We supply building sites, garages and workshops, and we need a portable mains LED work light for indoor and outdoor use.
The user sets it down, aims it, plugs it in and later carries it off in one hand.

1. Volume: 50,000 a year. Factory cost: at most EUR 15, with cord and packing.
2. Supply: 220 to 240 V, 50 Hz, 50 W nominal. Plug: CEE 7/7. At least 1.2 m of cord outside the lamp.
3. Light: at least 4,000 lm when warm, in a beam at least 90 degrees wide.
4. Aiming: 45 degrees up and down and 90 degrees round, by hand without tools. Tightened with 1.5 N m at each control, the aim must withstand a 2 N m knock.
5. Carrying: room for a gloved hand 100 mm wide, with 50 mm clear under the handle. Lifting jerks reach 90 N.
6. Standing with its handle upright and its beam level to the front: at most 320 mm wide, 220 mm deep and 400 mm high. At most 3 kg with cord. It must not tip on a 15 degree slope, whatever the aim.
7. Without its stand, it must also fit our tripods and wall plates, which have two M6 bolts 110 to 125 mm apart.
8. The lamp head must be IP65 and run in air up to 40 °C. The cord must withstand a 60 N pull.
9. No electrical part may run above its maker's rating, cold or warm. EN 60598 and EN 61000-3-2 apply.
10. The maker is a general lighting factory. Final assembly is by hand, without presses, and all painted pieces of a product share one colour.

---

**Standing, carrying and aiming**

Three loads shape the frame: a 90 N jerk on the handle, a 2 N m knock on the head, and the lamp's own weight on a 15 degree slope. I want a head that pivots between two arms, on a stand that it can leave for a tripod.

For the stand I compare a steel plate with an H of tube. A 3 mm plate of 280 x 196 mm weighs 1.29 kg. The H has a 30 x 15 x 2 mm crossbar, 276 mm long, on two 20 x 1.5 mm legs, 190 mm long, and weighs 0.60 kg. The whole lamp comes to 2.4 kg with the H and would reach 3.1 kg with the plate, so the plate loses. The tubes are sawn, welded in a jig and powder coated. Rubber feet and polyethylene plugs close their ends, and both go on by hand.

The handle could be the yoke's arms carried up past the pivots. That saves a piece, but with the head aimed upwards the grip would sit in the beam. A handle fixed to the head would lean with every change of aim. I choose a separate hoop on the head's own pivots, which swings out of the light.

Yoke and hoop are both 22 x 3 mm S355 strip, pierced, cropped and bent. At this volume one strip size and simple press tools suit the cost aim. The jerk puts 45 N in each arm of the hoop. If the arms give no help, the moment at the grip's screw holes is 45 x (116.5 - 34) = 3.7 N m. The section left there has a modulus of 23.1 mm³, so the stress is 161 MPa against a yield of 355.

The yoke's flat rests on a hard rubber washer, glued to the crossbar, under one M6 bolt, about which it swivels. Two slots, 59 mm either side, take M6 bolts from 107.6 to 128.4 mm apart, for the tripods and wall plates. The yoke's lower corners slant at 60 degrees. The front frame meets the slants and stops the head short of a full turn, so that it cannot wind up its cord.

**Holding the aim with two fingers and a thumb**

A toothed joint would hold well but only in steps. I use friction. With 1.5 N m on an M6 bolt, the clamp force is about 1.5 / (0.2 x 0.006) = 1,250 N. Bare steel faces at a friction of 0.15 and a mean radius of 7.2 mm give 1.35 N m a side, 2.7 in all, which leaves little in hand. A hard rubber washer at 0.4 gives 3.6 N m a side. Together with a wave washer under the knob, it keeps pressing when the knob is turned back half a turn, so the head should not drop while it is being aimed.

The bolts are undone at every change of aim, so they run in steel, not in the head's aluminium. A cold-headed hexagon spacer with an M10 stud is locked into each side of the head and carries the M6 thread. A bought flanged bush pins hoop and yoke to it. Its PTFE flange lets them turn without turning the knob. The three knobs are alike: glass-filled nylon, 40 mm across, moulded over the bolt's head.

**Getting the heat out of a sealed box**

A separate switching driver would give steadier light, but it costs more and needs its own space. The cost aim decides for a linear driver on the LED board itself. It also rules out a switch, which would need another sealed opening; the plug does that work.

Seven rows in series, each of seven 36 V LEDs in parallel, need 252 V. Mains at 220 V peaks at 311 V, so the whole string lights. Five regulators bring the rows in as the wave rises. The board is an aluminium-core laminate, 110 x 104 mm, screwed down on thermal paste.

I expect about 32 W of heat to pass through the board. A plain back offers roughly 0.03 m². At 6 W/m²K it would run some 180 K above the air. Thirteen upright fins, 104 mm long and 26.5 mm high, add 13 x 2 x 104 x 26.5 mm = 0.07 m². One short fin beside the cord's entry adds a little more. With about 0.1 m² in all, the rise is near 53 K.

An extrusion could carry the fins, but not a closed seal groove, pivot lugs and screw bosses. So the housing is an aluminium die casting with 2.5 mm walls and 2 degrees of draft on the fins. Only the board's seat and the earth pad are milled. Threads, seat and earth pad are masked before coating.

**Keeping the hose out**

A 3 mm toughened pane lies in a soft silicone seal, whose bead sits in the housing's groove. A front frame of UV-stabilised polycarbonate presses on the glass. Twelve screws from behind draw the frame's bosses down on the housing's flange, so the gap is set by the parts and not by the fitter's torque. The bead, 5 mm high with the lip, is squeezed to 4 mm, or 20%. The frame screws lie outside the seal, and the tapped screw holes inside it are blind.

The cord enters from below through an M16 gland. A nylon bar behind it squeezes the 7 mm sheath into a notch 5.5 mm deep and takes the pull. The earth core is left longest, so it parts last. A membrane vent lets warm air out.

Inside, a white flame-retardant polycarbonate reflector covers the live driver. A short funnel rises round the LEDs, and shallow slopes run out to the window.

Yellow is the one paint colour, shared by stand, yoke, hoop and housing. Knobs, grip, feet, plugs and fin guard are black throughout and need no paint.

Bought parts include the pane, the plug with 1.5 m of cord, gland, vent, cord clamp, pivot bushes, rubber washers, terminals and fasteners.

**Putting it together**

Weld and coat the stand, push on its feet and plugs, and glue the rubber washer over its middle hole. Screw the spacers into the housing and stretch the rubber washers over their rings. Fit gland and vent, and screw the fin guard on over them, then paste and board. Feed in the cord through the guard's window, connect live and neutral, and fit the clamp and the earth lug. Add the reflector, check that the lamp lights, and close it with seal, pane and frame. Screw the grip to the hoop and the yoke to the stand. Spring the yoke's arms over the head and the hoop over both, then add the bushes and side knobs. Last come the earth, insulation and power tests.

**Against the brief**

1. Cost: not costed; whether it keeps to EUR 15 with the new driver must be worked out before release. The missing switch and the strip parts serve it; the fin guard, the heat-resistant cord and the new driver add to it.
2. Power: estimated at 55 W cold and 46 W warm in a 25 °C room, to be tested; hot air lowers it further. The switching driver asked for under 9 must hold 50 W from 220 to 240 V, in hot air too. At 90% efficiency 5 W of that stays outside the head, which then takes 45 W against 46 W now, so the rise of 53 K stands. Plug: met. Cord: met as drawn, since 1.5 m less about 0.2 m inside leaves 1.3 m outside; the new driver's box must leave at least 1.2 m of it.
3. Light and beam: to be tested. I expect about 110 degrees.
4. Aim: met, 139 degrees down, more up, and all round until the cord ends it. Holding in tilt: about 7 N m by the sum above, to be tested. Holding in swivel: about 3.3 N m, to be tested. With the yoke's flat on bare steel, at a friction of 0.15 and a radius of 7 mm, the centre bolt would hold only about 1.3 N m of the 2 N m. The hard rubber washer there gives 0.4 x 1,250 N x 6.5 mm = 3.3 N m.
5. Hand room: met. The grip is 117 mm long, and its underside clears the head by 65 mm at the worst angle. Jerk: met by calculation, at 161 MPa in the hoop.
6. Size: met, at 282 x 196 x 353 mm. Mass: 2.4 kg as drawn. The new driver may add some 0.35 kg, so the lamp must be weighed with it. Slope: the feet touch 80 mm from the middle. With the centre of mass no higher than the pivots, 165 mm up, a 15 degree slope uses 44 mm of that. Head and hoop thrown to one side shift it by about 30 mm more. It should stand, but with little to spare in this worst case; to be tested.
7. Tripod and wall plate: met, as the slots take bolts 107.6 to 128.4 mm apart and 110 to 125 mm is asked for.
8. IP65, 40 °C air and cord pull: to be tested. I estimate 102 °C at the LED junctions in 40 °C air. A frame of ASA, which softens at about 95 °C, would have little in hand there. The frame holds the seal shut over live parts, so it is UV-stabilised polycarbonate, which softens at about 140 °C. Fuel and cleaners can crack that round its screws, so the frame is to be tested with them.
9. Ratings: missed. On a board at 25 °C, the 14 LEDs of the first two rows take about 1.04 W each against 1 W, for a few minutes, and more in frost. A switching driver with power-factor correction must replace the linear one, in a sealed box in the cord, since most are rated for 90 °C or less and the head gets hotter. It costs more. At 90% efficiency each LED takes 50 x 0.9 / 49 = 0.92 W, which leaves little for uneven sharing within a row, so this is to be measured. Still to be worked out are the driver's output for the string's 252 V, its box with the cord held at both ends, and the board without its regulators. An H05RN-F cord is rated for 60 °C, and the housing round its cores may reach about 90 °C in 40 °C air. Sleeves would not save the sheath in gland and clamp, so the cord is a rubber one rated for 110 °C. EN 60598 and EN 61000-3-2: to be tested.
10. Hand assembly and one paint colour: met. Final assembly needs hand tools but no press, and all paint is yellow.

Three weak spots come with my choices. The unsmoothed light pulses at 100 Hz and can make a turning tool look slow or still. That can cost a hand, so the new driver must smooth its output. The fins run too hot to hold, so an open guard of glass-filled nylon covers their tips and ends. Its 4 mm bars lie in line with the fins and leave the air between them free; the heat is to be tested with it, also with the beam straight up, when the fins no longer stand upright and cool less. The outer faces of the outermost fins, the housing's rim and sides, and the metal behind the cord's window stay bare and must not be touched when hot. This burn hazard is still open: the guard must reach over them, or the buyer must say whether a hot-surface mark is enough. And side knobs slackened by a full turn or more let the head drop, so the user must hold it. That is not settled either: the knobs need springs with more travel, unless the buyer agrees to a warning in the instructions.

The new driver is not in the model that follows yet, and I hold back the lamp's release until it is and the burn hazard and the dropping head are settled.

design.py (build123d, millimetres) builds the pieces and their assembly, and ends with product, the parts list, where each made piece names the folder of its shop programs. Its other words: bodies: what moves as one, the first standing still; joins: how the copies of a body hold; joints: a tree, each at 0 in the pose drawn; after: joints that move first; holds_by: the pair that keeps a setting, or hand, or load; stops: copies that meet at the end of a range; cables: drawn only; order: each copy with the way it comes from, and how far; show: about six seconds of the product at work; comes_out: pulls right out; yearly: how many are made in a year; spec: the ratings, loads, sizes and flows of such a product.

FILE: design.py
"""Portable 50 W LED work light: a floodlight head in a strip yoke on an H-base, under a carry hoop."""
from math import radians, tan

from build123d import *


def corners(x, y):
    return [(x, y), (-x, y), (-x, -y), (x, -y)]


SIDES = (-1, 1)
DRAFT, CAST_DRAFT, BLEND = 1, 2, 0.5

# Stand
BAR_L, BAR_W, BAR_H, BAR_R = 276, 30, 15, 2.5
LEG_L, LEG_D, LEG_X = 190, 20, 121
BAR_WALL, LEG_WALL = 2, 1.5
FOOT_L, FOOT_D, FOOT_BELLY, FOOT_CROWN_R = 26, 26, 8, 130
FLUTES, FLUTE_DEPTH = 12, 0.8
FOOT_FLOOR, FOOT_BORE, FOOT_RINGS, FOOT_RING_R = 3, 19, (6, 12), 0.4
CAP_T, CAP_R = 3, 1.2  # bar plug
SPIGOT_L, SPIGOT_WALL, SPIGOT_PLAY = 12, 1.5, 0.6
CRUSH_RIB, CRUSH_RIBS, CRUSH_PITCH, CRUSH = 1.2, 3, 8, 0.5
BARBS, BARB_L, BARB_SLOPE = 3, 3.5, 3
BUSH_D, BUSH_L, BUSH_HOLE = 12, 15, 12.5
LEG_Z = FOOT_D / 2
BAR_Z = LEG_Z + LEG_D / 2 + BAR_H / 2
FRICTION_T, FRICTION_FITTED = 2, 1.6  # rubber washers, free and squeezed
BAR_TOP = BAR_Z + BAR_H / 2
YOKE_Z = BAR_TOP + FRICTION_FITTED

# Yoke and hoop: sizes to the middle of the strip, inside bend radii
STRIP_W, STRIP_T, STRIP_HOLE, EYE_D = 22, 3, 6.6, 8.4
YOKE_W, YOKE_H, YOKE_FLAT, YOKE_SLANT = 227, 125.9, 165.85, 60
YOKE_FOOT_R, YOKE_KNEE_R = 15, 30
SLOT_X, SLOT_L = 59, 17
HOOP_W, HOOP_H, HOOP_R, HOOP_LEAN = YOKE_W + 2 * STRIP_T, 180, 25, 15
PIVOT_Z = YOKE_Z + YOKE_H
KNEE_Z = STRIP_T / 2 + (YOKE_W - YOKE_FLAT) / 2 * tan(radians(YOKE_SLANT))
# The right half of each, from the middle to the eye: x, z, radius
YOKE_PATH = [(0, STRIP_T / 2, 0), (YOKE_FLAT / 2, STRIP_T / 2, YOKE_FOOT_R), (YOKE_W / 2, KNEE_Z, YOKE_KNEE_R), (YOKE_W / 2, YOKE_H, 0)]
HOOP_PATH = [(0, HOOP_H, 0), (HOOP_W / 2, HOOP_H, HOOP_R), (HOOP_W / 2, 0, 0)]

# Grip
GRIP_L, GRIP_W, GRIP_H, GRIP_R = 117, 28, 14, 5.5
GRIP_SCREWS, GRIP_RECESS = [(s * 34, 0) for s in SIDES], 6.2
GRIP_WALL, GRIP_SEAT, GRIP_BOSS_D, GRIP_PLAY = 2, 3, 9, 0.6
RIB, RIBS, RIB_PITCH = 1.2, 5, 23
SCREW_HOLE, PILOT = 3.4, 2.4

# Knobs and what they clamp
KNOB_D, KNOB_H, KNOB_DOME_R, HUB_D, HUB_H = 40, 15, 55, 14.5, 4.5
LOBES, LOBE_ROOT_D, LOBE_R, SCALLOP_R, KNOB_EDGE_R = 6, 30, 3.5, 8.5, 1.2
KNOB_TURNS = (0, 10, 0)  # left, right, centre
KNOB_WALL, BOLT_D, BOLT_PITCH, BOLT_L, BOLT_SUNK = 2, 6, 1, 35, 9
WASHER_T, WAVE_T = 1.6, 0.5
SPACER_AF, SPACER_D, SPACER_HEX_L, SPACER_FLANGE_D, SPACER_FLANGE_T = 13, 15.4, 6.5, 18, 2
SPACER_L, COLLAR_D, STUD_L, HUB_RING_D, HUB_RING_H, SOCKET_D, SOCKET_L = 12.4, 12.8, 12, 11, 1.2, 8.2, 4
FRICTION_BORE, SWIVEL_BORE = 10.5, 6.4  # rubber washers at the pivots and under the yoke
SLEEVE_D, SLEEVE_L, THRUST_D, THRUST_T = 8, 9, 12, 1  # pivot bush
SPACER_X = (YOKE_W - STRIP_T) / 2 - FRICTION_FITTED
LUG_X = SPACER_X - SPACER_L

# Head: x across, y up, z forward from the pivots. An outline is (inset from the head's edge, corner radius).
HEAD_W, HEAD_H, HEAD_RISE, HEAD_TILT = 222, 168, 17, 21
EDGE, CREASE, WINDOW, APERTURE = (0, 14), (7.5, 10), (16, 6), (22.5, 9)
FRAME_BACK, FRAME_FRONT, FRAME_EDGE_R, FRAME_LAND = 21, 41, 4, 0.8
FRAME_WALL, FRAME_LIP, FRAME_BOSS_D, FRAME_RIB_L = 2, 3, 6, 4.8
GUSSET_L, GUSSET_PITCH = 7, 3.6
FRAME_SCREWS = [(s * 104.5, y) for s in SIDES for y in (-50, 0, 50)] + [(x, s * 77.5) for s in SIDES for x in (-62, 0, 62)]
PANE, PANE_Z, PANE_T = (11, 6), 33, 3
LIP_T, LIP_GAP, SEAL_RIM, BEAD_W, BEAD_H = 1.5, 0.5, 1, 2.2, 5  # seal
THROAT, THROAT_Z, FUNNEL, FUNNEL_Z = (63, 44), 16.2, (69, 48), 21  # reflector
SKIRT, BRIM, REFLECTOR_WALL = (21, 10.5), (18.3, 3.2), 1.5
REFLECTOR_SCREWS = corners(89.5, 62.5)
LEDS, LED_PITCH = 7, (9.5, 6.1)
BOARD_W, BOARD_H, BOARD_T, BOARD_R, BOARD_X, PASTE_T = 110, 104, 1.6, 3, -5, 0.1
BOARD_SCREWS, BOARD_HOLE = [(x, s * y) for x, y in ((-42, 46), (0, 31), (42, 22)) for s in SIDES], 3.2  # by the driver, and round the LEDs
TERMINAL_X, TERMINAL_H, LIVE_Y, NEUTRAL_Y = 45, 5.6, -38, -46  # mouths of the push-in terminals

# Housing
CAST_WALL, CAST_R = 2.5, 1
FLANGE, FLANGE_Z = (2.7, 11.5), 27
TUB, TUB_SLOPE, FLOOR_Z, SEAT_Z = (23, 14), 5, 13, 14
GROOVE, GROOVE_W, GROOVE_Z, RIM_W = (14, 8), 3.8, 29, 7.2
FINS, FIN_X, FIN_PITCH, FIN_L, FIN_T, FIN_Z, SHORT_FIN_L = 13, 84, 10.5, 104, 3, -16, 48
LUG_D, LUG_ROOT, LUG_L = 16, 21, LUG_X - FIN_X
BOSS_D, BOSS_L = 6.5, 13
WELL_X, WELL_Y, WELL_W, WELL_L, WELL_R, ENTRY_WALL = 65, 12, 30, 40, 3.5, 6  # cord well, from its lower wall
GLAND_Z, GLAND_L = -4, 25
SADDLE_Y, SADDLE_Z, SADDLE_T, NOTCH_W, NOTCH_DEPTH = 30, -2, 6, 8, 5.5
CLAMP_PITCH, CLAMP_W, CLAMP_T, TOOTH_R = 14, 7, 3, 0.7
CLAMP_SCREWS = [(WELL_X + s * CLAMP_PITCH / 2, SADDLE_Y) for s in SIDES]
VENT_AT, VENT_Z, VENT_BOSS_D, VENT_ROOM_D = (FIN_PITCH - FIN_X, -44), 6, 23, 31
GASKET_T, GASKET_FITTED = 1.5, 1.2  # sealing washers of gland and vent, free and squeezed
GUARD_L, GUARD_BAR, GUARD_BARS, GUARD_GAP = 118, 4, 17, 2  # fin guard
GUARD_SEAT, GUARD_PAD_D, GUARD_BOSS_D, GUARD_RAIL_Y = 3, 9, 8.5, 34
GUARD_SCREWS = [(x, s * GUARD_RAIL_Y) for x in (3 * FIN_PITCH - FIN_X, 11 * FIN_PITCH - FIN_X) for s in SIDES]  # each on a fin
EARTH_AT, EARTH_BOSS_D, LOCK_T, EARTH_LUG_T, EARTH_LUG_L = (72, -40), 9, 0.8, 0.8, 15
LIP_Z, BOARD_TOP = PANE_Z - LIP_T, SEAT_Z + PASTE_T + BOARD_T
RIM_Z, UNDER_Z, BACK_Z = LIP_Z - LIP_GAP, FLANGE_Z - CAST_WALL, FLOOR_Z - CAST_WALL
LUG_FACE = Plane((LUG_X, -HEAD_RISE, 0), x_dir=(0, 1, 0), z_dir=(1, 0, 0))
ENTRY = Location((WELL_X, WELL_Y + (BACK_Z - GLAND_Z) * tan(radians(CAST_DRAFT)), GLAND_Z), (90 + CAST_DRAFT, 0, 0))  # square to its drafted wall
PORTS = [ENTRY, Location((*VENT_AT, VENT_Z), (180, 0, 0))]
LUGS = [Location((s * LUG_X, -HEAD_RISE, 0), (0, s * 90, 0)) for s in SIDES]
# Thread, pitch, depths of tap and drill: each tap goes three pitches or more past its screw
M3, M4, M10 = (3, 0.5, 8.5, 9.5), (4, 0.7, 9.2, 10.5), (10, 1.5, 19, 17)
M16 = (16, 1.5, 11.5, 9)  # cable entry to EN 60423
TAPPED = [(BOARD_SCREWS, SEAT_Z, M3), (REFLECTOR_SCREWS, FLANGE_Z, M3), (CLAMP_SCREWS, SADDLE_Z, M3), ([EARTH_AT], SEAT_Z, M4)]
TAPPED_THROUGH = [(PORTS, M16), (LUGS, M10)]

CORD_D, CORE_D, COIL_AT, COIL_R = 7, 2.4, (295, 455), 60
SHEATH_Y, CORE_BEND, CORE_Z = 37, 9, 18  # where the sheath ends and the cores turn back over the floor
EARTH_SLACK = [(83, 19), (67, 8), (83, -3), (67, -14)]  # the earth core snakes, so that a pull reaches it last
PLUG_D, PLUG_L, PLUG_AT = 37, 62, (195, 405)


def stack(*rounds, bore=0):
    """Rounds (diameter, from, to) on the z axis."""
    with BuildPart() as part:
        for d, start, end in rounds:
            with BuildSketch(Plane.XY.offset(start)):
                Circle(d / 2)
            extrude(amount=end - start)
        if bore:
            Hole(bore / 2)
    return part.part


def circles(places, d, z):
    with BuildSketch(Plane.XY.offset(z)) as sketch:
        with Locations(places):
            Circle(d / 2)
    return sketch.sketch


def outline(shape, z, grow=0):
    """An outline of the head at height z, grown all round."""
    inset, radius = shape
    with BuildSketch(Plane.XY.offset(z)) as sketch:
        RectangleRounded(HEAD_W - 2 * (inset - grow), HEAD_H - 2 * (inset - grow), radius + grow)
    return sketch.sketch


# Stand

def make_crossbar():
    with BuildPart() as bar:
        with BuildSketch(Plane.YZ):
            RectangleRounded(BAR_W, BAR_H, BAR_R)
            offset(amount=-BAR_WALL, mode=Mode.SUBTRACT)
        extrude(amount=BAR_L / 2, both=True)
        Hole(STRIP_HOLE / 2)
        with BuildSketch():
            Circle(BUSH_HOLE / 2)
        extrude(amount=-BAR_H, mode=Mode.SUBTRACT)
    return bar.part


def make_threaded_bush():  # bears on the bar's top wall, so that the centre knob does not crush the tube
    return stack((BUSH_D, -BUSH_L, 0), bore=BOLT_D)


def make_leg():
    with BuildPart() as leg:
        with BuildSketch(Plane.XZ):
            Circle(LEG_D / 2)
            Circle(LEG_D / 2 - LEG_WALL, mode=Mode.SUBTRACT)
        extrude(amount=LEG_L / 2, both=True)
    return leg.part


def foot_barrel(less):
    with BuildPart() as barrel:
        with BuildSketch(Plane.XZ) as half:
            Rectangle(FOOT_D, FOOT_L, align=Align.MIN)
            with Locations(Location((FOOT_D / 2 - FOOT_CROWN_R, FOOT_BELLY), 180)):
                Circle(FOOT_CROWN_R - less, mode=Mode.INTERSECT)
            fillet(half.vertices().sort_by(Axis.X)[-2:], BLEND)
        revolve()
    return barrel.part


def make_foot():
    with BuildPart() as foot:
        with BuildSketch():  # ribs
            with PolarLocations(FOOT_D / 2 - 1, FLUTES):
                Trapezoid(4.8, 3.6, 68, rotation=-90)
        extrude(amount=FOOT_L)
        add(foot_barrel(0), mode=Mode.INTERSECT)
        add(foot_barrel(FLUTE_DEPTH))
        with BuildSketch():
            Circle(FOOT_BORE / 2)
        extrude(amount=FOOT_L - FOOT_FLOOR, mode=Mode.SUBTRACT)
        with Locations([(0, 0, z) for z in FOOT_RINGS]):  # rings that grip the leg
            Torus(FOOT_BORE / 2, FOOT_RING_R)
    return foot.part


def make_bar_plug():
    w, h = BAR_W - 2 * BAR_WALL, BAR_H - 2 * BAR_WALL
    with BuildPart() as plug:
        with BuildSketch():
            RectangleRounded(BAR_W, BAR_H, BAR_R)
        extrude(amount=CAP_T, taper=DRAFT)
        fillet(plug.edges().group_by(Axis.Z)[-1], CAP_R)
        with BuildSketch():
            RectangleRounded(w - SPIGOT_PLAY, h - SPIGOT_PLAY, BAR_R)
        extrude(amount=-SPIGOT_L, taper=DRAFT)
        with BuildSketch(*[Plane.XY.offset(-k * BARB_L) for k in range(BARBS)]):  # barbed ribs, drawn before the tube crushes them
            Rectangle(w + CRUSH, CRUSH_RIB)
            with GridLocations(CRUSH_PITCH, 0, CRUSH_RIBS, 1):
                Rectangle(CRUSH_RIB, h + CRUSH)
        extrude(amount=-BARB_L, taper=BARB_SLOPE)
        with BuildSketch(Plane.XY.offset(-SPIGOT_L)):
            RectangleRounded(w - SPIGOT_PLAY - 2 * SPIGOT_WALL, h - SPIGOT_PLAY - 2 * SPIGOT_WALL, 1)
        extrude(amount=SPIGOT_L + CAP_T / 3, taper=DRAFT, mode=Mode.SUBTRACT)
        fillet(plug.edges(Select.LAST).group_by(Axis.Z)[-1], BLEND)
    return plug.part


# Yoke, hoop, grip and knobs

def strip_line(half):
    """A path and its mirror image."""
    path = [(-x, z, r) for x, z, r in half[:0:-1]] + half[1:]
    with BuildLine(Plane.XZ) as line:
        FilletPolyline([(x, z) for x, z, _ in path], radius=[r + STRIP_T / 2 for _, _, r in path[1:-1]])
    return line.wire()


def strip(half):
    """Bent strip with a round eye at each end."""
    eye_x, eye_z, _ = half[-1]
    with BuildPart() as bent:
        with BuildSketch(Plane((-eye_x, 0, eye_z))):
            Rectangle(STRIP_T, STRIP_W)
        sweep(path=strip_line(half))
        with Locations([Location((s * eye_x, 0, eye_z), (0, 90, 0)) for s in SIDES]):
            Cylinder(STRIP_W / 2, STRIP_T)
            Hole(EYE_D / 2)
    return bent.part


def make_yoke():
    with BuildPart() as yoke:
        add(strip(YOKE_PATH))
        with BuildSketch():
            Circle(STRIP_HOLE / 2)
            with GridLocations(2 * SLOT_X, 0, 2, 1):
                SlotOverall(SLOT_L, STRIP_HOLE)
        extrude(amount=STRIP_T, mode=Mode.SUBTRACT)
    return yoke.part


def make_hoop():
    with BuildPart() as hoop:
        add(strip(HOOP_PATH))
        with Locations(GRIP_SCREWS):
            Hole(STRIP_HOLE / 2)
    return hoop.part


def grip_body(less):
    with BuildPart() as body:
        with BuildSketch():
            Rectangle(GRIP_L - 2 * less, GRIP_W - 2 * less)
        extrude(amount=GRIP_H / 2 - less, taper=2 * DRAFT)
        fillet(body.edges().filter_by(Axis.X).group_by(Axis.Z)[-1], GRIP_R - less)
        fillet(body.edges().filter_by(Axis.X, reverse=True).filter_by_position(Axis.Z, 0.1, GRIP_H), 2 * BLEND)
    return body.part


def grip_shell():
    """Half of the grip, standing on its seam, with ribs that bear on the strip."""
    roof = GRIP_H / 2 - GRIP_WALL
    with BuildPart() as shell:
        add(grip_body(0))
        add(grip_body(GRIP_WALL), mode=Mode.SUBTRACT)
        with BuildSketch(Plane.XY.offset(roof)):
            with GridLocations(RIB_PITCH, 0, RIBS, 1):
                Rectangle(RIB, GRIP_W - 2 * GRIP_WALL)
        extrude(amount=STRIP_T / 2 - roof, taper=DRAFT)
        Box(GRIP_L, STRIP_W + GRIP_PLAY, STRIP_T, mode=Mode.SUBTRACT)
    return shell.part


def make_upper_grip():
    roof, tip = GRIP_H / 2 - GRIP_WALL, -STRIP_T / 2
    with BuildPart() as grip:
        add(grip_shell())
        extrude(circles(GRIP_SCREWS, STRIP_HOLE - GRIP_PLAY, roof), tip - roof, taper=DRAFT)  # bosses in the strip's holes
        fillet(grip.edges(Select.LAST).group_by(Axis.Z)[-1], BLEND)
        extrude(circles(GRIP_SCREWS, PILOT, roof + 0.3 * GRIP_WALL), -GRIP_H, mode=Mode.SUBTRACT)
    return grip.part


def make_lower_grip():
    roof = GRIP_H / 2 - GRIP_WALL
    with BuildPart() as grip:
        add(grip_shell())
        extrude(circles(GRIP_SCREWS, GRIP_BOSS_D, roof), STRIP_T / 2 - roof, taper=DRAFT)
        fillet(grip.edges(Select.LAST).group_by(Axis.Z)[-1], BLEND)
        extrude(circles(GRIP_SCREWS, GRIP_RECESS, GRIP_H / 2), GRIP_SEAT - GRIP_H / 2, taper=DRAFT, mode=Mode.SUBTRACT)
        with Locations(GRIP_SCREWS):
            Hole(SCREW_HOLE / 2)
    return grip.part


def knob_star(less):
    with BuildPart() as star:
        with BuildSketch(Plane.XY.offset(HUB_H)) as lobes:
            Circle(KNOB_D / 2 - less)
            with PolarLocations(LOBE_ROOT_D / 2 + SCALLOP_R, LOBES):
                Circle(SCALLOP_R + less, mode=Mode.SUBTRACT)
            fillet(lobes.vertices(), LOBE_R - less)
        extrude(amount=KNOB_H)
        draft(star.faces().sort_by(Axis.Z)[1:-1], Plane.XY.offset(HUB_H), DRAFT)
        with Locations(Location((0, 0, KNOB_H - KNOB_DOME_R), (0, 90, 0))):
            Sphere(KNOB_DOME_R - less, mode=Mode.INTERSECT)
        fillet(star.faces().filter_by(GeomType.SPHERE).edges(), KNOB_EDGE_R - less / 4)
    return star.part


def make_knob():
    hub_top = KNOB_H - KNOB_WALL / 2
    with BuildPart() as knob:
        add(knob_star(0))
        add(knob_star(KNOB_WALL), mode=Mode.SUBTRACT)
        extrude(circles([(0, 0)], HUB_D, hub_top), -hub_top, taper=DRAFT)
        fillet(knob.edges(Select.NEW), BLEND)
        with Locations((0, 0, BOLT_SUNK)):  # the bolt's hexagon carries the torque
            add(make_knob_bolt(), mode=Mode.SUBTRACT)
    return knob.part


def make_spacer():
    """Its stud is screwed into the lug for good, at 12 N m with thread locker; the knob's bolt runs in its steel thread."""
    with BuildPart() as spacer:
        add(stack((SPACER_D, -SPACER_HEX_L, 0)))
        chamfer(spacer.edges().sort_by(Axis.Z)[0], (SPACER_D - COLLAR_D) / 2)
        with BuildSketch():
            RegularPolygon(SPACER_AF / 2, 6, major_radius=False)
        extrude(amount=-SPACER_HEX_L, mode=Mode.INTERSECT)
        add(stack((SPACER_FLANGE_D, -SPACER_FLANGE_T, 0), (COLLAR_D, -SPACER_L, 0)))
        add(stack((M10[0], -SPACER_L - STUD_L, 0), (HUB_RING_D, 0, HUB_RING_H)))  # stud, and the ring that keeps the friction washer
        CounterBoreHole(BOLT_D / 2, SOCKET_D / 2, SOCKET_L)  # takes the pivot bush's end
    return spacer.part


# Head

def band(z, width, height, taper):
    """A drafted ring with a rounded end, along the seal's groove, of that width at z."""
    with BuildPart() as ring:
        extrude(outline(GROOVE, z, width / 2), height, taper=taper)
        extrude(outline(GROOVE, z + height, abs(height) * tan(radians(taper)) - width / 2), -height, taper=taper, mode=Mode.SUBTRACT)
        fillet(ring.edges().group_by(Axis.Z)[-1 if height > 0 else 0], 0.8)
    return ring.part


def lug_pocket():
    low, high, top = LUG_D / 2 - CAST_WALL, LUG_ROOT / 2 - CAST_WALL, UNDER_Z - BLEND
    with BuildPart() as pocket:
        with BuildSketch(LUG_FACE) as mouth:
            Polygon((low, LUG_D / 2), (high, top), (-high, top), (-low, LUG_D / 2), align=None)
            fillet(mouth.vertices(), 2 * CAST_R)
        extrude(amount=-LUG_L, taper=1.5 * CAST_DRAFT)
    return pocket.part


def well(wall=0, entry_wall=0):
    """The cord's well on the back, or with walls the room in it."""
    with BuildPart() as body:
        with BuildSketch(Plane.XY.offset(FLOOR_Z if wall else BACK_Z)):
            with Locations((WELL_X, WELL_Y + entry_wall)):
                RectangleRounded(WELL_W - 2 * wall, WELL_L - wall - entry_wall, WELL_R - wall / 2, align=(Align.CENTER, Align.MIN))
        extrude(amount=FIN_Z + wall - (FLOOR_Z if wall else BACK_Z), taper=CAST_DRAFT)
        fillet(body.edges().group_by(Axis.Z)[0], CAST_R)
    return body.part

def housing_casting(stock=0):
    """The housing before it is drilled, with stock on the board's seat and the earth pad."""
    with BuildPart() as casting:
        # Tub, flange, and the rim with the seal's groove
        extrude(outline(TUB, FLANGE_Z, CAST_WALL), BACK_Z - FLANGE_Z, taper=TUB_SLOPE)
        fillet(casting.edges().group_by(Axis.Z)[0], 2 * CAST_R)
        extrude(outline(FLANGE, FLANGE_Z), -CAST_WALL, taper=CAST_DRAFT)
        add(band(FLANGE_Z, RIM_W, RIM_Z - FLANGE_Z, TUB_SLOPE))
        fillet(casting.edges(Select.LAST).group_by(Axis.Z)[0], BLEND)
        add(band(RIM_Z, GROOVE_W, GROOVE_Z - RIM_Z, TUB_SLOPE), mode=Mode.SUBTRACT)
        # Fins, left out where gland and vent need a spanner
        with BuildSketch(Plane.XY.offset(BACK_Z)):
            with Locations([(k * FIN_PITCH - FIN_X, 0) for k in range(FINS)]):
                SlotOverall(FIN_L, FIN_T, rotation=90)
            with Locations((FIN_X, (SHORT_FIN_L - FIN_L) / 2)):
                SlotOverall(SHORT_FIN_L, FIN_T, rotation=90)
        extrude(amount=FIN_Z - BACK_Z, taper=CAST_DRAFT)
        extrude(circles([VENT_AT], VENT_ROOM_D, FIN_Z), VENT_Z - FIN_Z, taper=CAST_DRAFT, mode=Mode.SUBTRACT)
        # Well and bosses; those of the screws keep their holes blind
        add(well())
        extrude(circles([VENT_AT], VENT_BOSS_D, BACK_Z), VENT_Z - BACK_Z, taper=CAST_DRAFT)
        extrude(circles([EARTH_AT], EARTH_BOSS_D, BACK_Z), SEAT_Z - BOSS_L - BACK_Z, taper=CAST_DRAFT)
        extrude(circles(BOARD_SCREWS, BOSS_D, BACK_Z), SEAT_Z - BOSS_L - BACK_Z, taper=CAST_DRAFT)
        extrude(circles(GUARD_SCREWS, GUARD_BOSS_D, BACK_Z), FIN_Z - BACK_Z, taper=CAST_DRAFT)
        extrude(circles(REFLECTOR_SCREWS, BOSS_D, UNDER_Z), CAST_WALL - BOSS_L, taper=CAST_DRAFT)
        for z in (BACK_Z, UNDER_Z):
            face = casting.faces().filter_by_position(Axis.Z, z - 0.01, z + 0.01).sort_by(SortBy.AREA)[-1]
            fillet(face.inner_wires().edges(), CAST_R)
        # Pivot lugs, pocketed from the side
        with BuildPart():
            with BuildSketch(LUG_FACE):
                with BuildLine():
                    end = CenterArc((0, 0), LUG_D / 2, 185, 170)
                    Polyline(end @ 1, (LUG_ROOT / 2, UNDER_Z), (-LUG_ROOT / 2, UNDER_Z), end @ 0)
                make_face()
            extrude(amount=-LUG_L)
            add(lug_pocket(), mode=Mode.SUBTRACT)
            mirror(about=Plane.YZ)
        fillet(casting.edges(Select.NEW), BLEND)
        # The room inside, with the board's seat and the earth pad
        with BuildPart(mode=Mode.SUBTRACT) as room:
            extrude(outline(TUB, FLANGE_Z), FLOOR_Z - FLANGE_Z, taper=TUB_SLOPE)
            fillet(room.edges().group_by(Axis.Z)[0], CAST_R)
        with BuildSketch(Plane.XY.offset(FLOOR_Z)):
            with Locations((BOARD_X, 0)):
                RectangleRounded(BOARD_W + 1, BOARD_H + 1, BOARD_R)
            with Locations(EARTH_AT):
                Circle(EARTH_BOSS_D / 2)
        extrude(amount=SEAT_Z + stock - FLOOR_Z, taper=TUB_SLOPE)
        # The room in the well, and across it the notched saddle of the cord clamp
        add(well(CAST_WALL, ENTRY_WALL), mode=Mode.SUBTRACT)
        with BuildPart() as saddle:
            with BuildSketch(Plane((WELL_X, SADDLE_Y, SADDLE_Z))):
                Rectangle(WELL_W - 2 * CAST_WALL, SADDLE_T)
            extrude(amount=FIN_Z + CAST_WALL - SADDLE_Z, taper=-CAST_DRAFT)
            with BuildSketch(Plane((WELL_X, SADDLE_Y, SADDLE_Z))):
                Rectangle(NOTCH_W, 2 * SADDLE_T)
            extrude(amount=-NOTCH_DEPTH, taper=TUB_SLOPE, mode=Mode.SUBTRACT)
            fillet(saddle.edges().filter_by(Axis.Y).group_by(Axis.Z)[1], 2 * CAST_R)
        fillet(casting.edges(Select.NEW), BLEND)
    return casting.part


def make_housing():  # the finned back of the head
    with BuildPart() as housing:
        add(housing_casting())
        for places, z, (d, pitch, tapped, drilled) in TAPPED:
            with Locations((0, 0, z)), Locations(places):
                CounterBoreHole((d - pitch) / 2, d / 2, tapped, drilled)
        for places, (d, _, tapped, _) in TAPPED_THROUGH:
            with Locations(places):
                Hole(d / 2, tapped)
        with Locations(FRAME_SCREWS):
            Hole(SCREW_HOLE / 2)
        with Locations([Location((x, y, FIN_Z), (180, 0, 0)) for x, y in GUARD_SCREWS]):  # blind, from behind
            CounterBoreHole((M3[0] - M3[1]) / 2, M3[0] / 2, M3[2], M3[3])
    return housing.part


def make_fin_guard():
    """Its bars lie in line with the fins and turn in over their ends. The window lets the cord through."""
    back, span = FIN_Z - GUARD_GAP - GUARD_BAR, GUARD_L - GUARD_BAR
    with BuildPart() as guard:
        with BuildSketch(Plane.XY.offset(back)):
            with GridLocations(FIN_PITCH, 0, GUARD_BARS, 1):
                Rectangle(GUARD_BAR, GUARD_L)
            with Locations([(0, s * y) for s in SIDES for y in (GUARD_RAIL_Y, span / 2)]):
                Rectangle(2 * FIN_X + GUARD_BAR, GUARD_BAR)
            with Locations((FIN_X - 2 * FIN_PITCH, WELL_Y)):
                Rectangle(4 * FIN_PITCH - GUARD_BAR, WELL_Y + GUARD_L / 2 - GUARD_BAR, align=(Align.CENTER, Align.MAX), mode=Mode.SUBTRACT)
        extrude(amount=GUARD_BAR)
        with BuildSketch(Plane.XY.offset(back + GUARD_BAR)):
            with GridLocations(FIN_PITCH, span, GUARD_BARS, 2):
                Rectangle(GUARD_BAR, GUARD_BAR)
        extrude(amount=-back - GUARD_BAR, taper=DRAFT)
        extrude(circles(GUARD_SCREWS, GUARD_PAD_D, back), FIN_Z - back)
        extrude(circles(GUARD_SCREWS, GRIP_RECESS, back), FIN_Z - GUARD_SEAT - back, mode=Mode.SUBTRACT)  # sinks the hot screw heads
        with Locations(GUARD_SCREWS):
            Hole(SCREW_HOLE / 2)
    return guard.part


def make_front_frame():
    roof, lip = FRAME_FRONT - FRAME_WALL, PANE_Z + PANE_T
    bosses = [Location(at, (180, 0, -90, 90)[k // 3]) for k, at in enumerate(FRAME_SCREWS)]
    with BuildPart() as frame:
        extrude(outline(EDGE, FRAME_BACK), FRAME_FRONT - FRAME_BACK, taper=DRAFT)
        fillet(frame.edges().group_by(Axis.Z)[-1], FRAME_EDGE_R)
        with BuildPart(mode=Mode.SUBTRACT) as room:
            extrude(outline(EDGE, FRAME_BACK, -FRAME_WALL), roof - FRAME_BACK, taper=DRAFT)
            fillet(room.edges().group_by(Axis.Z)[-1], FRAME_EDGE_R - FRAME_WALL)
        with BuildSketch(Plane.XY.offset(roof)):  # gussets from the screw bosses to the lip
            with Locations(bosses), GridLocations(0, GUSSET_PITCH, 1, 2):
                Rectangle(GUSSET_L, RIB, align=(Align.MAX, Align.CENTER))
        extrude(amount=lip - roof, taper=DRAFT / 2)
        # The bevel ends in the lip that bears on the pane
        loft([outline(WINDOW, lip, FRAME_LIP), outline(CREASE, roof, BLEND)])
        loft([outline(WINDOW, lip), outline(WINDOW, lip + FRAME_LAND, 0.1), outline(CREASE, FRAME_FRONT)], ruled=True, mode=Mode.SUBTRACT)
        with BuildSketch(Plane.XY.offset(roof)):  # screw bosses, each tied to its wall by a rib
            with Locations(bosses):
                Circle(FRAME_BOSS_D / 2)
                Rectangle(FRAME_RIB_L, RIB, align=(Align.MIN, Align.CENTER))
        extrude(amount=FLANGE_Z - roof, taper=DRAFT / 2)
        extrude(circles(FRAME_SCREWS, PILOT, FLANGE_Z), roof - FLANGE_Z, taper=DRAFT / 2, mode=Mode.SUBTRACT)
    return frame.part


def make_seal():
    """The pane lies in its rim, on the flat black lip. Drawn free: the bead is squeezed by a fifth in its groove."""
    with BuildPart() as seal:
        extrude(outline(PANE, LIP_Z, SEAL_RIM), 2 * LIP_T)
        add(make_pane(), mode=Mode.SUBTRACT)
        extrude(outline(APERTURE, LIP_Z), LIP_T, mode=Mode.SUBTRACT)
        add(band(LIP_Z, BEAD_W, LIP_T - BEAD_H, 2 * DRAFT))
    return seal.part


def funnel(behind=0):
    """The room in front of the reflector's slopes, or of a face so far behind them."""
    mouth = (HEAD_W - 2 * APERTURE[0], HEAD_H - 2 * APERTURE[0])
    with BuildPart() as room:
        for (w, h), grow, z in ((THROAT, 2 * behind, THROAT_Z), (FUNNEL, behind, FUNNEL_Z - behind), (mouth, 0, RIM_Z - behind)):
            with BuildSketch(Plane.XY.offset(z)):
                Rectangle(w + grow, h + grow)
        loft(ruled=True)
    return room.part


def make_reflector():
    with BuildPart() as reflector:
        extrude(outline(BRIM, FLANGE_Z), REFLECTOR_WALL)
        extrude(outline(SKIRT, FLANGE_Z), RIM_Z - FLANGE_Z, taper=2 * DRAFT)
        extrude(outline(SKIRT, FLANGE_Z, -REFLECTOR_WALL), RIM_Z - FLANGE_Z - REFLECTOR_WALL, taper=2 * DRAFT, mode=Mode.SUBTRACT)
        with BuildPart():
            add(funnel(REFLECTOR_WALL))
            extrude(outline(SKIRT, 0, -REFLECTOR_WALL / 2), RIM_Z, mode=Mode.INTERSECT)
        add(funnel(), mode=Mode.SUBTRACT)
        with Locations(REFLECTOR_SCREWS):
            Hole(SCREW_HOLE / 2)
    return reflector.part


def board_layer(thickness):
    with BuildPart() as layer:
        with BuildSketch(Pos(BOARD_X, 0)):
            RectangleRounded(BOARD_W, BOARD_H, BOARD_R)
        extrude(amount=thickness)
        with Locations(BOARD_SCREWS):
            Hole(BOARD_HOLE / 2)
    return layer.part


def make_led_board():
    """Carries 7 x 7 LEDs, their mains driver and two push-in terminals."""
    return board_layer(BOARD_T)


# Bought parts

def make_pane():
    with BuildPart() as pane:
        extrude(outline(PANE, PANE_Z), PANE_T)
    return pane.part


def make_knob_bolt():
    with BuildPart() as bolt:
        add(stack((BOLT_D, -BOLT_L, 0)))
        with BuildSketch():
            RegularPolygon(5, 6, major_radius=False)
        extrude(amount=4)
    return bolt.part


def make_screw(d, length):
    return stack((d, -length, 0), (1.9 * d, 0, 0.8 * d))


def make_washer(bore, d, thickness):
    return stack((d, 0, thickness), bore=bore)


def make_pivot_bush():
    """Pins hoop and yoke to the spacer. Its slippery flange lets them turn without turning the knob."""
    return stack((SLEEVE_D, -SLEEVE_L, 0), (THRUST_D, 0, THRUST_T), bore=BOLT_D + 0.1)


def make_cord_clamp():  # screwed down on the saddle, it squeezes the 7 mm cord to 5.5, and to 4.8 under its tooth
    with BuildPart() as clamp:
        with BuildSketch():
            SlotCenterToCenter(CLAMP_PITCH, CLAMP_W)
        extrude(amount=CLAMP_T)
        Cylinder(TOOTH_R, CORD_D - 1, rotation=(0, 90, 0))
        with GridLocations(CLAMP_PITCH, 0, 2, 1):
            Hole(SCREW_HOLE / 2)
    return clamp.part


def make_cable_gland():  # M16 x 1.5
    with BuildPart() as gland:
        add(stack((16, -8, 0), (15.2, 0, 5.5), (21.2, 5.5, GLAND_L)))
        fillet(gland.edges().group_by(Axis.Z)[-1], 4)
        with BuildSketch():
            RegularPolygon(9.5, 6, major_radius=False)
        extrude(amount=3.5)
        Hole(CORD_D / 2)
    return gland.part


def make_vent():  # M16 x 1.5; its membrane lets warm air out and no water in
    with BuildPart() as vent:
        add(stack((16, -8, 0), (18, 0, 8)))
        with BuildSketch():
            RegularPolygon(9.5, 6, major_radius=False)
        extrude(amount=3.5)
    return vent.part


def make_earth_lug():  # M4 ring terminal
    with BuildPart() as lug:
        with BuildSketch():
            Circle(4)
            Rectangle(3, EARTH_LUG_L, align=(Align.CENTER, Align.MAX))
        extrude(amount=EARTH_LUG_T)
        Hole(4.3 / 2)
        with Locations(Location((0, -EARTH_LUG_L, 2), (-90, 0, 0))):
            add(stack((4, 0, 8), bore=CORE_D))
    return lug.part


def make_mains_plug():  # CEE 7/7: two 4.8 mm pins, 19 mm apart, and an earth socket
    with BuildPart() as plug:
        with BuildSketch(Plane.XZ):
            Polygon((0, 0), (5, 0), (6.5, 20), (13, 28), (15, 42), (PLUG_D / 2, 44), (PLUG_D / 2, PLUG_L), (0, PLUG_L), align=None)
        revolve()
        with GridLocations(0, 19, 1, 2):
            add(stack((4.8, PLUG_L, PLUG_L + 19)))
        fillet(plug.edges().group_by(Axis.Z)[-1], 2)
        with Locations((10, 0, PLUG_L)):
            Hole(2.6, 16)
    return plug.part


HEAD = Location((0, 0, PIVOT_Z), (90 - HEAD_TILT, 0, 0)) * Pos(0, HEAD_RISE)
HOOP = Location((0, 0, PIVOT_Z), (-HOOP_LEAN, 0, 0))
PIVOTS = [Location((0, 0, PIVOT_Z), (0, s * 90, 0)) for s in SIDES]
CLAMPS = [pivot * Pos(Z=(HOOP_W + STRIP_T) / 2) for pivot in PIVOTS] + [Pos(Z=YOKE_Z + STRIP_T)]
HUBS = [clamp * Location((0, 0, under + WAVE_T), turn) for clamp, under, turn in zip(CLAMPS, (THRUST_T, THRUST_T, WASHER_T), KNOB_TURNS)]
OVER = Rot(180, 0, 0)

if __name__ == "__main__":
    leg, foot, bar_plug = make_leg(), make_foot(), make_bar_plug()
    knob, bolt, spacer, screw = make_knob(), make_knob_bolt(), make_spacer(), make_screw(3, 8)
    assembly = Compound(children=[
        Pos(Z=BAR_Z) * make_crossbar(),  # Crossbar-1
        *[Pos(s * LEG_X, 0, LEG_Z) * leg for s in SIDES],  # Leg
        *[Location((s * LEG_X, end * (LEG_L / 2 + FOOT_FLOOR - FOOT_L), LEG_Z), (-end * 90, 0, 0)) * foot for end in SIDES for s in SIDES],  # Foot
        *[Location((s * BAR_L / 2, 0, BAR_Z), (0, s * 90, 90)) * bar_plug for s in SIDES],  # Bar plug
        Pos(Z=BAR_TOP - BAR_WALL) * make_threaded_bush(),  # Threaded bush-1
        Pos(Z=BAR_TOP) * make_washer(SWIVEL_BORE, SPACER_FLANGE_D, FRICTION_T),  # Swivel washer-1
        Pos(Z=YOKE_Z) * make_yoke(),  # Yoke-1
        HOOP * make_hoop(),  # Hoop-1
        HOOP * Pos(Z=HOOP_H) * make_upper_grip(),  # Upper grip-1
        HOOP * Pos(Z=HOOP_H) * OVER * make_lower_grip(),  # Lower grip-1
        *[HOOP * Pos(x, y, HOOP_H - GRIP_SEAT) * OVER * make_screw(2.9, 8) for x, y in GRIP_SCREWS],  # Grip screw
        CLAMPS[2] * make_washer(6.4, 12, WASHER_T),  # Washer-1
        *[clamp * make_pivot_bush() for clamp in CLAMPS[:2]],  # Pivot bush
        *[hub * Pos(Z=-WAVE_T) * make_washer(6.4, 12, WAVE_T) for hub in HUBS],  # Wave washer
        *[hub * knob for hub in HUBS],  # Knob
        *[hub * Pos(Z=BOLT_SUNK) * bolt for hub in HUBS],  # Knob bolt
        *[pivot * Pos(Z=SPACER_X) * spacer for pivot in PIVOTS],  # Spacer
        *[pivot * Pos(Z=SPACER_X) * make_washer(FRICTION_BORE, SPACER_FLANGE_D, FRICTION_T) for pivot in PIVOTS],  # Friction washer
        HEAD * make_housing(),  # Housing-1
        *[HEAD * port * make_washer(16, 20, GASKET_T) for port in PORTS],  # Sealing washer
        HEAD * ENTRY * Pos(Z=GASKET_FITTED) * make_cable_gland(),  # Cable gland-1
        HEAD * PORTS[1] * Pos(Z=GASKET_FITTED) * make_vent(),  # Vent-1
        HEAD * make_fin_guard(),  # Fin guard-1
        *[HEAD * Pos(x, y, FIN_Z - GUARD_SEAT) * OVER * screw for x, y in GUARD_SCREWS],  # Guard screw
        HEAD * Pos(Z=SEAT_Z) * board_layer(PASTE_T),  # Thermal paste-1
        HEAD * Pos(Z=SEAT_Z + PASTE_T) * make_led_board(),  # LED board-1
        *[HEAD * Pos(x, y, BOARD_TOP) * screw for x, y in BOARD_SCREWS],  # Board screw
        HEAD * Pos(WELL_X, SADDLE_Y, SADDLE_Z) * make_cord_clamp(),  # Cord clamp-1
        *[HEAD * Pos(x, y, SADDLE_Z + CLAMP_T) * screw for x, y in CLAMP_SCREWS],  # Clamp screw
        HEAD * Pos(*EARTH_AT, SEAT_Z) * make_washer(4.3, 8, LOCK_T),  # Toothed washer-1
        HEAD * Location((*EARTH_AT, SEAT_Z + LOCK_T), 180) * make_earth_lug(),  # Earth lug-1
        HEAD * Pos(*EARTH_AT, SEAT_Z + LOCK_T + EARTH_LUG_T) * make_screw(4, 8),  # Earth screw-1
        HEAD * make_reflector(),  # Reflector-1
        *[HEAD * Pos(x, y, FLANGE_Z + REFLECTOR_WALL) * screw for x, y in REFLECTOR_SCREWS],  # Reflector screw
        HEAD * make_seal(),  # Seal-1
        HEAD * make_pane(),  # Pane-1
        HEAD * make_front_frame(),  # Front frame-1
        *[HEAD * Pos(x, y, UNDER_Z) * OVER * make_screw(2.9, 13) for x, y in FRAME_SCREWS],  # Frame screw
        Location((*PLUG_AT, PLUG_D / 2), (0, -90, 0)) * make_mains_plug(),  # Mains plug-1
    ])


def made(folder, material, finish):
    return {"folder": folder, "material": material, "finish": finish}


def copies(name, count):
    return [f"{name}-{k + 1}" for k in range(count)]


def put(names, way, travel=30):
    return {"put": names, "from": way, "travel": travel}


def on_head(point, way):
    return ["head", (HEAD * Pos(point)).position, (HEAD * Pos(way)).position - HEAD.position]


def core(colour, x, *rest):
    """A core of the cord: out of the sheath, up out of the well at x, and back over the floor."""
    rise = [((WELL_X, SHEATH_Y, GLAND_Z), (0, 1, 0)), ((x, SHEATH_Y + CORE_BEND, (GLAND_Z + CORE_Z) / 2), UP), ((x, SADDLE_Y, CORE_Z), (0, -1, 0))]
    return {"d": CORE_D, "finish": f"{colour} plastic", "through": [on_head(*point) for point in (*rise, *rest)]}


def on_coil(angle):
    radius = Vector(COIL_R - CORD_D * angle / 360, 0).rotate(Axis.Z, angle)
    return ["stand", radius + (*COIL_AT, CORD_D / 2), Vector(0, 1).rotate(Axis.Z, angle)]


UP, DOWN, LEFT, RIGHT = (0, 0, 1), (0, 0, -1), (-1, 0, 0), (1, 0, 0)
BEAM, HOOP_UP, CORD_WAY = (place.z_axis.direction for place in (HEAD, HOOP, HEAD * ENTRY))
PAINT, BLACK = "#fadc19 paint", "black plastic"
KNOBS = [(1, "left knob", "head", LEFT, 13), (2, "right knob", "head", RIGHT, 13), (3, "centre knob", "stand", UP, 18)]  # with the turns until it is off
TILT_RANGE, HOOP_RANGE = (-164.5, 160), (-128.5, 158.5)
SLACK = {"left knob": 180, "right knob": 180}

product = {
    "name": "LED work light, 50 W",
    "yearly": 50000,
    "pieces": {
        "Crossbar": made("crossbar", "mild steel S235", PAINT),
        "Threaded bush": made("threaded_bush", "mild steel S235", PAINT),
        "Leg": made("leg", "mild steel S235", PAINT),
        "Foot": made("foot", "rubber EPDM", "black rubber"),
        "Bar plug": made("bar_plug", "LDPE", BLACK),
        "Yoke": made("yoke", "structural steel S355", PAINT),
        "Hoop": made("hoop", "structural steel S355", PAINT),
        "Upper grip": made("upper_grip", "PP", BLACK),
        "Lower grip": made("lower_grip", "PP", BLACK),
        "Knob": made("knob", "PA6-GF30", BLACK),
        "Spacer": made("spacer", "cold-heading steel C10C", "blackened steel"),  # black zinc plated
        "Housing": made("housing", "aluminium A380", PAINT),
        "Fin guard": made("fin_guard", "PA6-GF30", BLACK),
        "Front frame": made("front_frame", "PC", "#fadc19 plastic"),  # UV-stabilised
        "Seal": made("seal", "silicone", "black rubber"),  # the soft grade, 30 Shore A
        "Reflector": made("reflector", "PC V0", "white plastic"),
        "LED board": made("led_board", "aluminium-core laminate", "white mask"),
        "Thermal paste": {"bought": "thermal paste 2 W/mK, printed 0.1 thick", "material": "silicone", "finish": "white plastic"},
        "Pane": {"bought": "toughened glass 200 x 146 x 3", "material": "glass", "finish": "clear"},
        "Knob bolt": {"bought": "ISO4017 M6x35"},
        "Washer": {"bought": "ISO7089 M6"},
        "Wave washer": {"bought": "DIN137 M6"},  # pressed flat; keeps a knob from shaking loose
        "Friction washer": {"bought": "rubber washer 10.5 x 18 x 2, 80 Shore A", "material": "rubber EPDM", "finish": "black rubber"},
        "Swivel washer": {"bought": "rubber washer 6.4 x 18 x 2, 80 Shore A", "material": "rubber EPDM", "finish": "black rubber"},
        "Pivot bush": {"bought": "flanged plain bush ISO 3547, 6 x 8 x 10, steel with PTFE on bore and flange", "material": "steel", "finish": "zinc steel"},
        "Grip screw": {"bought": "TAPPING 2.9x8"},

        "Frame screw": {"bought": "TAPPING 2.9x13", "finish": "stainless steel"},
        "Board screw": {"bought": "ISO7045 M3x8"},  # with a thread-locking patch
        "Guard screw": {"bought": "ISO7045 M3x8"},  # with a thread-locking patch
        "Reflector screw": {"bought": "ISO7045 M3x8"},  # with a thread-locking patch
        "Cord clamp": {"bought": "nylon cord grip bar for 6 to 8 mm cord, holes 14 apart", "material": "PA6-GF30", "finish": "white plastic"},
        "Clamp screw": {"bought": "ISO7045 M3x8"},  # with a thread-locking patch
        "Earth screw": {"bought": "ISO7045 M4x8"},
        "Toothed washer": {"bought": "toothed lock washer DIN 6798 A4.3", "material": "steel", "finish": "zinc steel"},
        "Earth lug": {"bought": "crimp ring terminal M4", "material": "copper", "finish": "tin"},
        "Cable gland": {"bought": "GLAND M16", "finish": BLACK},
        "Vent": {"bought": "pressure-equalising membrane vent M16 x 1.5, IP68", "material": "PA6", "finish": BLACK,
                 "threads": [{"male": True, "d": 16, "pitch": 1.5, "from": [0, 0, 0], "to": [0, 0, -8]}]},
        "Sealing washer": {"bought": "sealing washer for M16 glands, 16 x 20 x 1.5", "material": "rubber EPDM", "finish": "black rubber"},
        "Mains plug": {"bought": "earthed mains plug CEE 7/7 250 V 16 A IP44, moulded on 1.5 m of outdoor rubber cord 3G1.0 rated for 110 °C", "material": "PVC", "finish": BLACK, "grams": 50},
    },
    "bodies": {  # steel washers and pivot bushes are captive but free to turn; here they go with what they lie on
        "stand": ["Crossbar-1", "Swivel washer-1"],
        "yoke": ["Yoke-1", "Washer-1"],
        "hoop": ["Hoop-1", "Upper grip-1", "Lower grip-1", *copies("Grip screw", 2), *copies("Pivot bush", 2)],
        "head": ["Housing-1", "Cable gland-1", "Vent-1", "LED board-1", "Toothed washer-1", "Earth lug-1", "Earth screw-1", "Reflector-1", "Seal-1", "Pane-1", "Front frame-1",
                 *copies("Board screw", len(BOARD_SCREWS)), *copies("Reflector screw", 4), *copies("Frame screw", len(FRAME_SCREWS)),
                 "Fin guard-1", *copies("Guard screw", len(GUARD_SCREWS)),
                 "Thermal paste-1", "Cord clamp-1", *copies("Clamp screw", 2), *copies("Sealing washer", 2), *copies("Spacer", 2), *copies("Friction washer", 2)],
        **{name: [f"Knob-{k}", f"Knob bolt-{k}", f"Wave washer-{k}"] for k, name, *_ in KNOBS},
    },
    "joins": [
        *[[copy, "Crossbar-1", "weld"] for copy in ("Leg-1", "Leg-2", "Threaded bush-1")],  # short MIG beads under the bar, not drawn
        *[[foot, f"Leg-{k % 2 + 1}", "press"] for k, foot in enumerate(copies("Foot", 4))],
        *[[plug, "Crossbar-1", "press"] for plug in copies("Bar plug", 2)],
        *[[f"Knob-{k}", f"Knob bolt-{k}", "overmould"] for k, *_ in KNOBS],
        *[[f"Friction washer-{k}", f"Spacer-{k}", "press"] for k in (1, 2)],  # stretched over its ring
        *[[spacer, "Housing-1", "glue"] for spacer in copies("Spacer", 2)],  # thread locker on its stud
        ["Swivel washer-1", "Crossbar-1", "glue"],  # stays on the stand when the head goes on a tripod
    ],

    "joints": [  # in use the cord ends the swivel after about a turn
        {"name": "swivel", "type": "hinge", "on": "stand", "moves": "yoke", "at": [0, 0, YOKE_Z], "axis": UP,
         "after": {"centre knob": 180}, "holds_by": ["Swivel washer-1", "Yoke-1"]},
        {"name": "tilt", "type": "hinge", "on": "yoke", "moves": "head", "at": [0, 0, PIVOT_Z], "axis": RIGHT, "range": TILT_RANGE,
         "after": SLACK, "holds_by": ["Friction washer-1", "Yoke-1"]},
        {"name": "hoop", "type": "hinge", "on": "yoke", "moves": "hoop", "at": [0, 0, PIVOT_Z], "axis": RIGHT, "range": HOOP_RANGE,
         "after": SLACK, "holds_by": ["Hoop-1", "Yoke-1"]},
        *[{"name": name, "type": "screw", "on": on, "moves": name, "at": CLAMPS[k - 1].position, "axis": way, "pitch": 1, "range": [0, 360 * turns], "comes_out": True}
          for k, name, on, way, turns in KNOBS],
    ],
    "stops": [
        *[{"joint": "tilt", "at": end, "between": ["Front frame-1", "Yoke-1"]} for end in TILT_RANGE],
        *[{"joint": "hoop", "at": end, "between": ["Hoop-1", foot]} for end, foot in zip(HOOP_RANGE, ("Foot-3", "Foot-1"))],
    ],
    "cables": [  # the cord through clamp and gland, and its cores to the board's terminals and the earth lug
        {"d": CORD_D, "finish": "black rubber", "through": [
            on_head((WELL_X, SHEATH_Y, GLAND_Z), (0, -1, 0)), *[["head", (HEAD * ENTRY * Pos(Z=z)).position, CORD_WAY] for z in (0, GASKET_FITTED + GLAND_L)],
            on_head((76, -48, -40), (0.6, -0.2, -1)), ["stand", (202, 140, 62), (0.6, 1, -0.6)],
            ["stand", (286, 287, CORD_D / 2), (0.7, 1, 0)], *map(on_coil, range(-20, 881, 90)), ["stand", (*PLUG_AT, PLUG_D / 2), LEFT]]},
        *[core(colour, x, ((x, y + CORE_BEND, CORE_Z), (0, -1, 0)), ((TERMINAL_X, y, CORE_Z), LEFT))
          for colour, x, y in (("brown", WELL_X - 3 * CORE_D, LIVE_Y), ("blue", WELL_X - CORE_D, NEUTRAL_Y))],
        core("green-yellow", WELL_X + CORE_D, *[((x, y, CORE_Z), (0, -1, 0)) for x, y in EARTH_SLACK],
             ((EARTH_AT[0], EARTH_AT[1] + EARTH_LUG_L, SEAT_Z + LOCK_T + 2), (0, -1, 0))),
    ],
    "order": [
        {"put": copies("Leg", 2)}, put(["Crossbar-1"], UP), put(["Threaded bush-1"], DOWN, BUSH_L),
        put(["Foot-1", "Foot-2"], (0, -1, 0)), put(["Foot-3", "Foot-4"], (0, 1, 0)), put(["Bar plug-1"], LEFT), put(["Bar plug-2"], RIGHT),
        *[{"group": name, "steps": [{"put": [f"Knob bolt-{k}"]}, put([f"Knob-{k}"], way)]} for k, name, _, way, _ in KNOBS],  # in the mould
        {"group": "head", "steps": [
            {"put": ["Housing-1"]}, *[put([f"{name}-{k}"], way) for k, _, _, way, _ in KNOBS[:2] for name in ("Spacer", "Friction washer")],
            put(["Sealing washer-1"], CORD_WAY), put(["Cable gland-1"], CORD_WAY, 10), put(["Sealing washer-2"], -BEAM), put(["Vent-1"], -BEAM),
            put(["Fin guard-1"], -BEAM), put(copies("Guard screw", len(GUARD_SCREWS)), -BEAM),
            put(["Thermal paste-1"], BEAM), put(["LED board-1"], BEAM), put(copies("Board screw", len(BOARD_SCREWS)), BEAM),
            put(["Mains plug-1"], LEFT),  # its cord is fed through the gland, and live and neutral are pushed into their terminals
            put(["Cord clamp-1"], BEAM, 40), put(copies("Clamp screw", 2), BEAM, 40),
            put(["Toothed washer-1"], BEAM), put(["Earth lug-1"], BEAM), put(["Earth screw-1"], BEAM),
            put(["Reflector-1"], BEAM), put(copies("Reflector screw", 4), BEAM), put(["Seal-1"], BEAM), put(["Pane-1"], BEAM),
            put(["Front frame-1"], BEAM), put(copies("Frame screw", len(FRAME_SCREWS)), -BEAM, 50)]},
        {"group": "hoop", "steps": [{"put": ["Hoop-1"]}, put(["Upper grip-1"], HOOP_UP), put(["Lower grip-1"], -HOOP_UP), put(copies("Grip screw", 2), -HOOP_UP)]},
        put(["Swivel washer-1"], UP), put(["Yoke-1"], UP), put(["Washer-1"], UP), put(["Wave washer-3"], UP), put(["@centre knob"], UP),
        put(["@head"], BEAM, 80), put(["@hoop"], HOOP_UP, 140),  # their arms spread by hand, at about 10 N a mm
        *[put([copy], way) for name in ("Pivot bush", "Wave washer") for copy, way in zip(copies(name, 2), (LEFT, RIGHT))],
        put(["@left knob"], LEFT), put(["@right knob"], RIGHT),
    ],
    "show": [
        {"light": True, "seconds": 0.6},
        {"move": {**SLACK, "centre knob": 180}, "seconds": 0.7},
        {"move": {"tilt": 92, "hoop": -40}, "seconds": 1.3},
        {"move": {"tilt": HEAD_TILT - 90, "hoop": HOOP_LEAN}, "seconds": 1.7},
        {"move": {"tilt": 5, "swivel": -30}, "seconds": 1.3},
        {"move": {name: 0 for _, name, *_ in KNOBS}, "seconds": 0.7},
    ],
    "spec": {"volts": 230, "watts": 50, "ip": 65, "grams": 2430,  # IP65 is the head's rating; at 230 V it draws 55 W cold and 46 W warm
             "loads": [{"on": "Lower grip-1", "newtons": 90, "way": UP},  # carried, at four times its weight
                       {"on": "Cord clamp-1", "newtons": 60, "way": CORD_WAY},  # a pull on the cord
                       {"joint": "tilt", "newton_metres": 2}]},
}
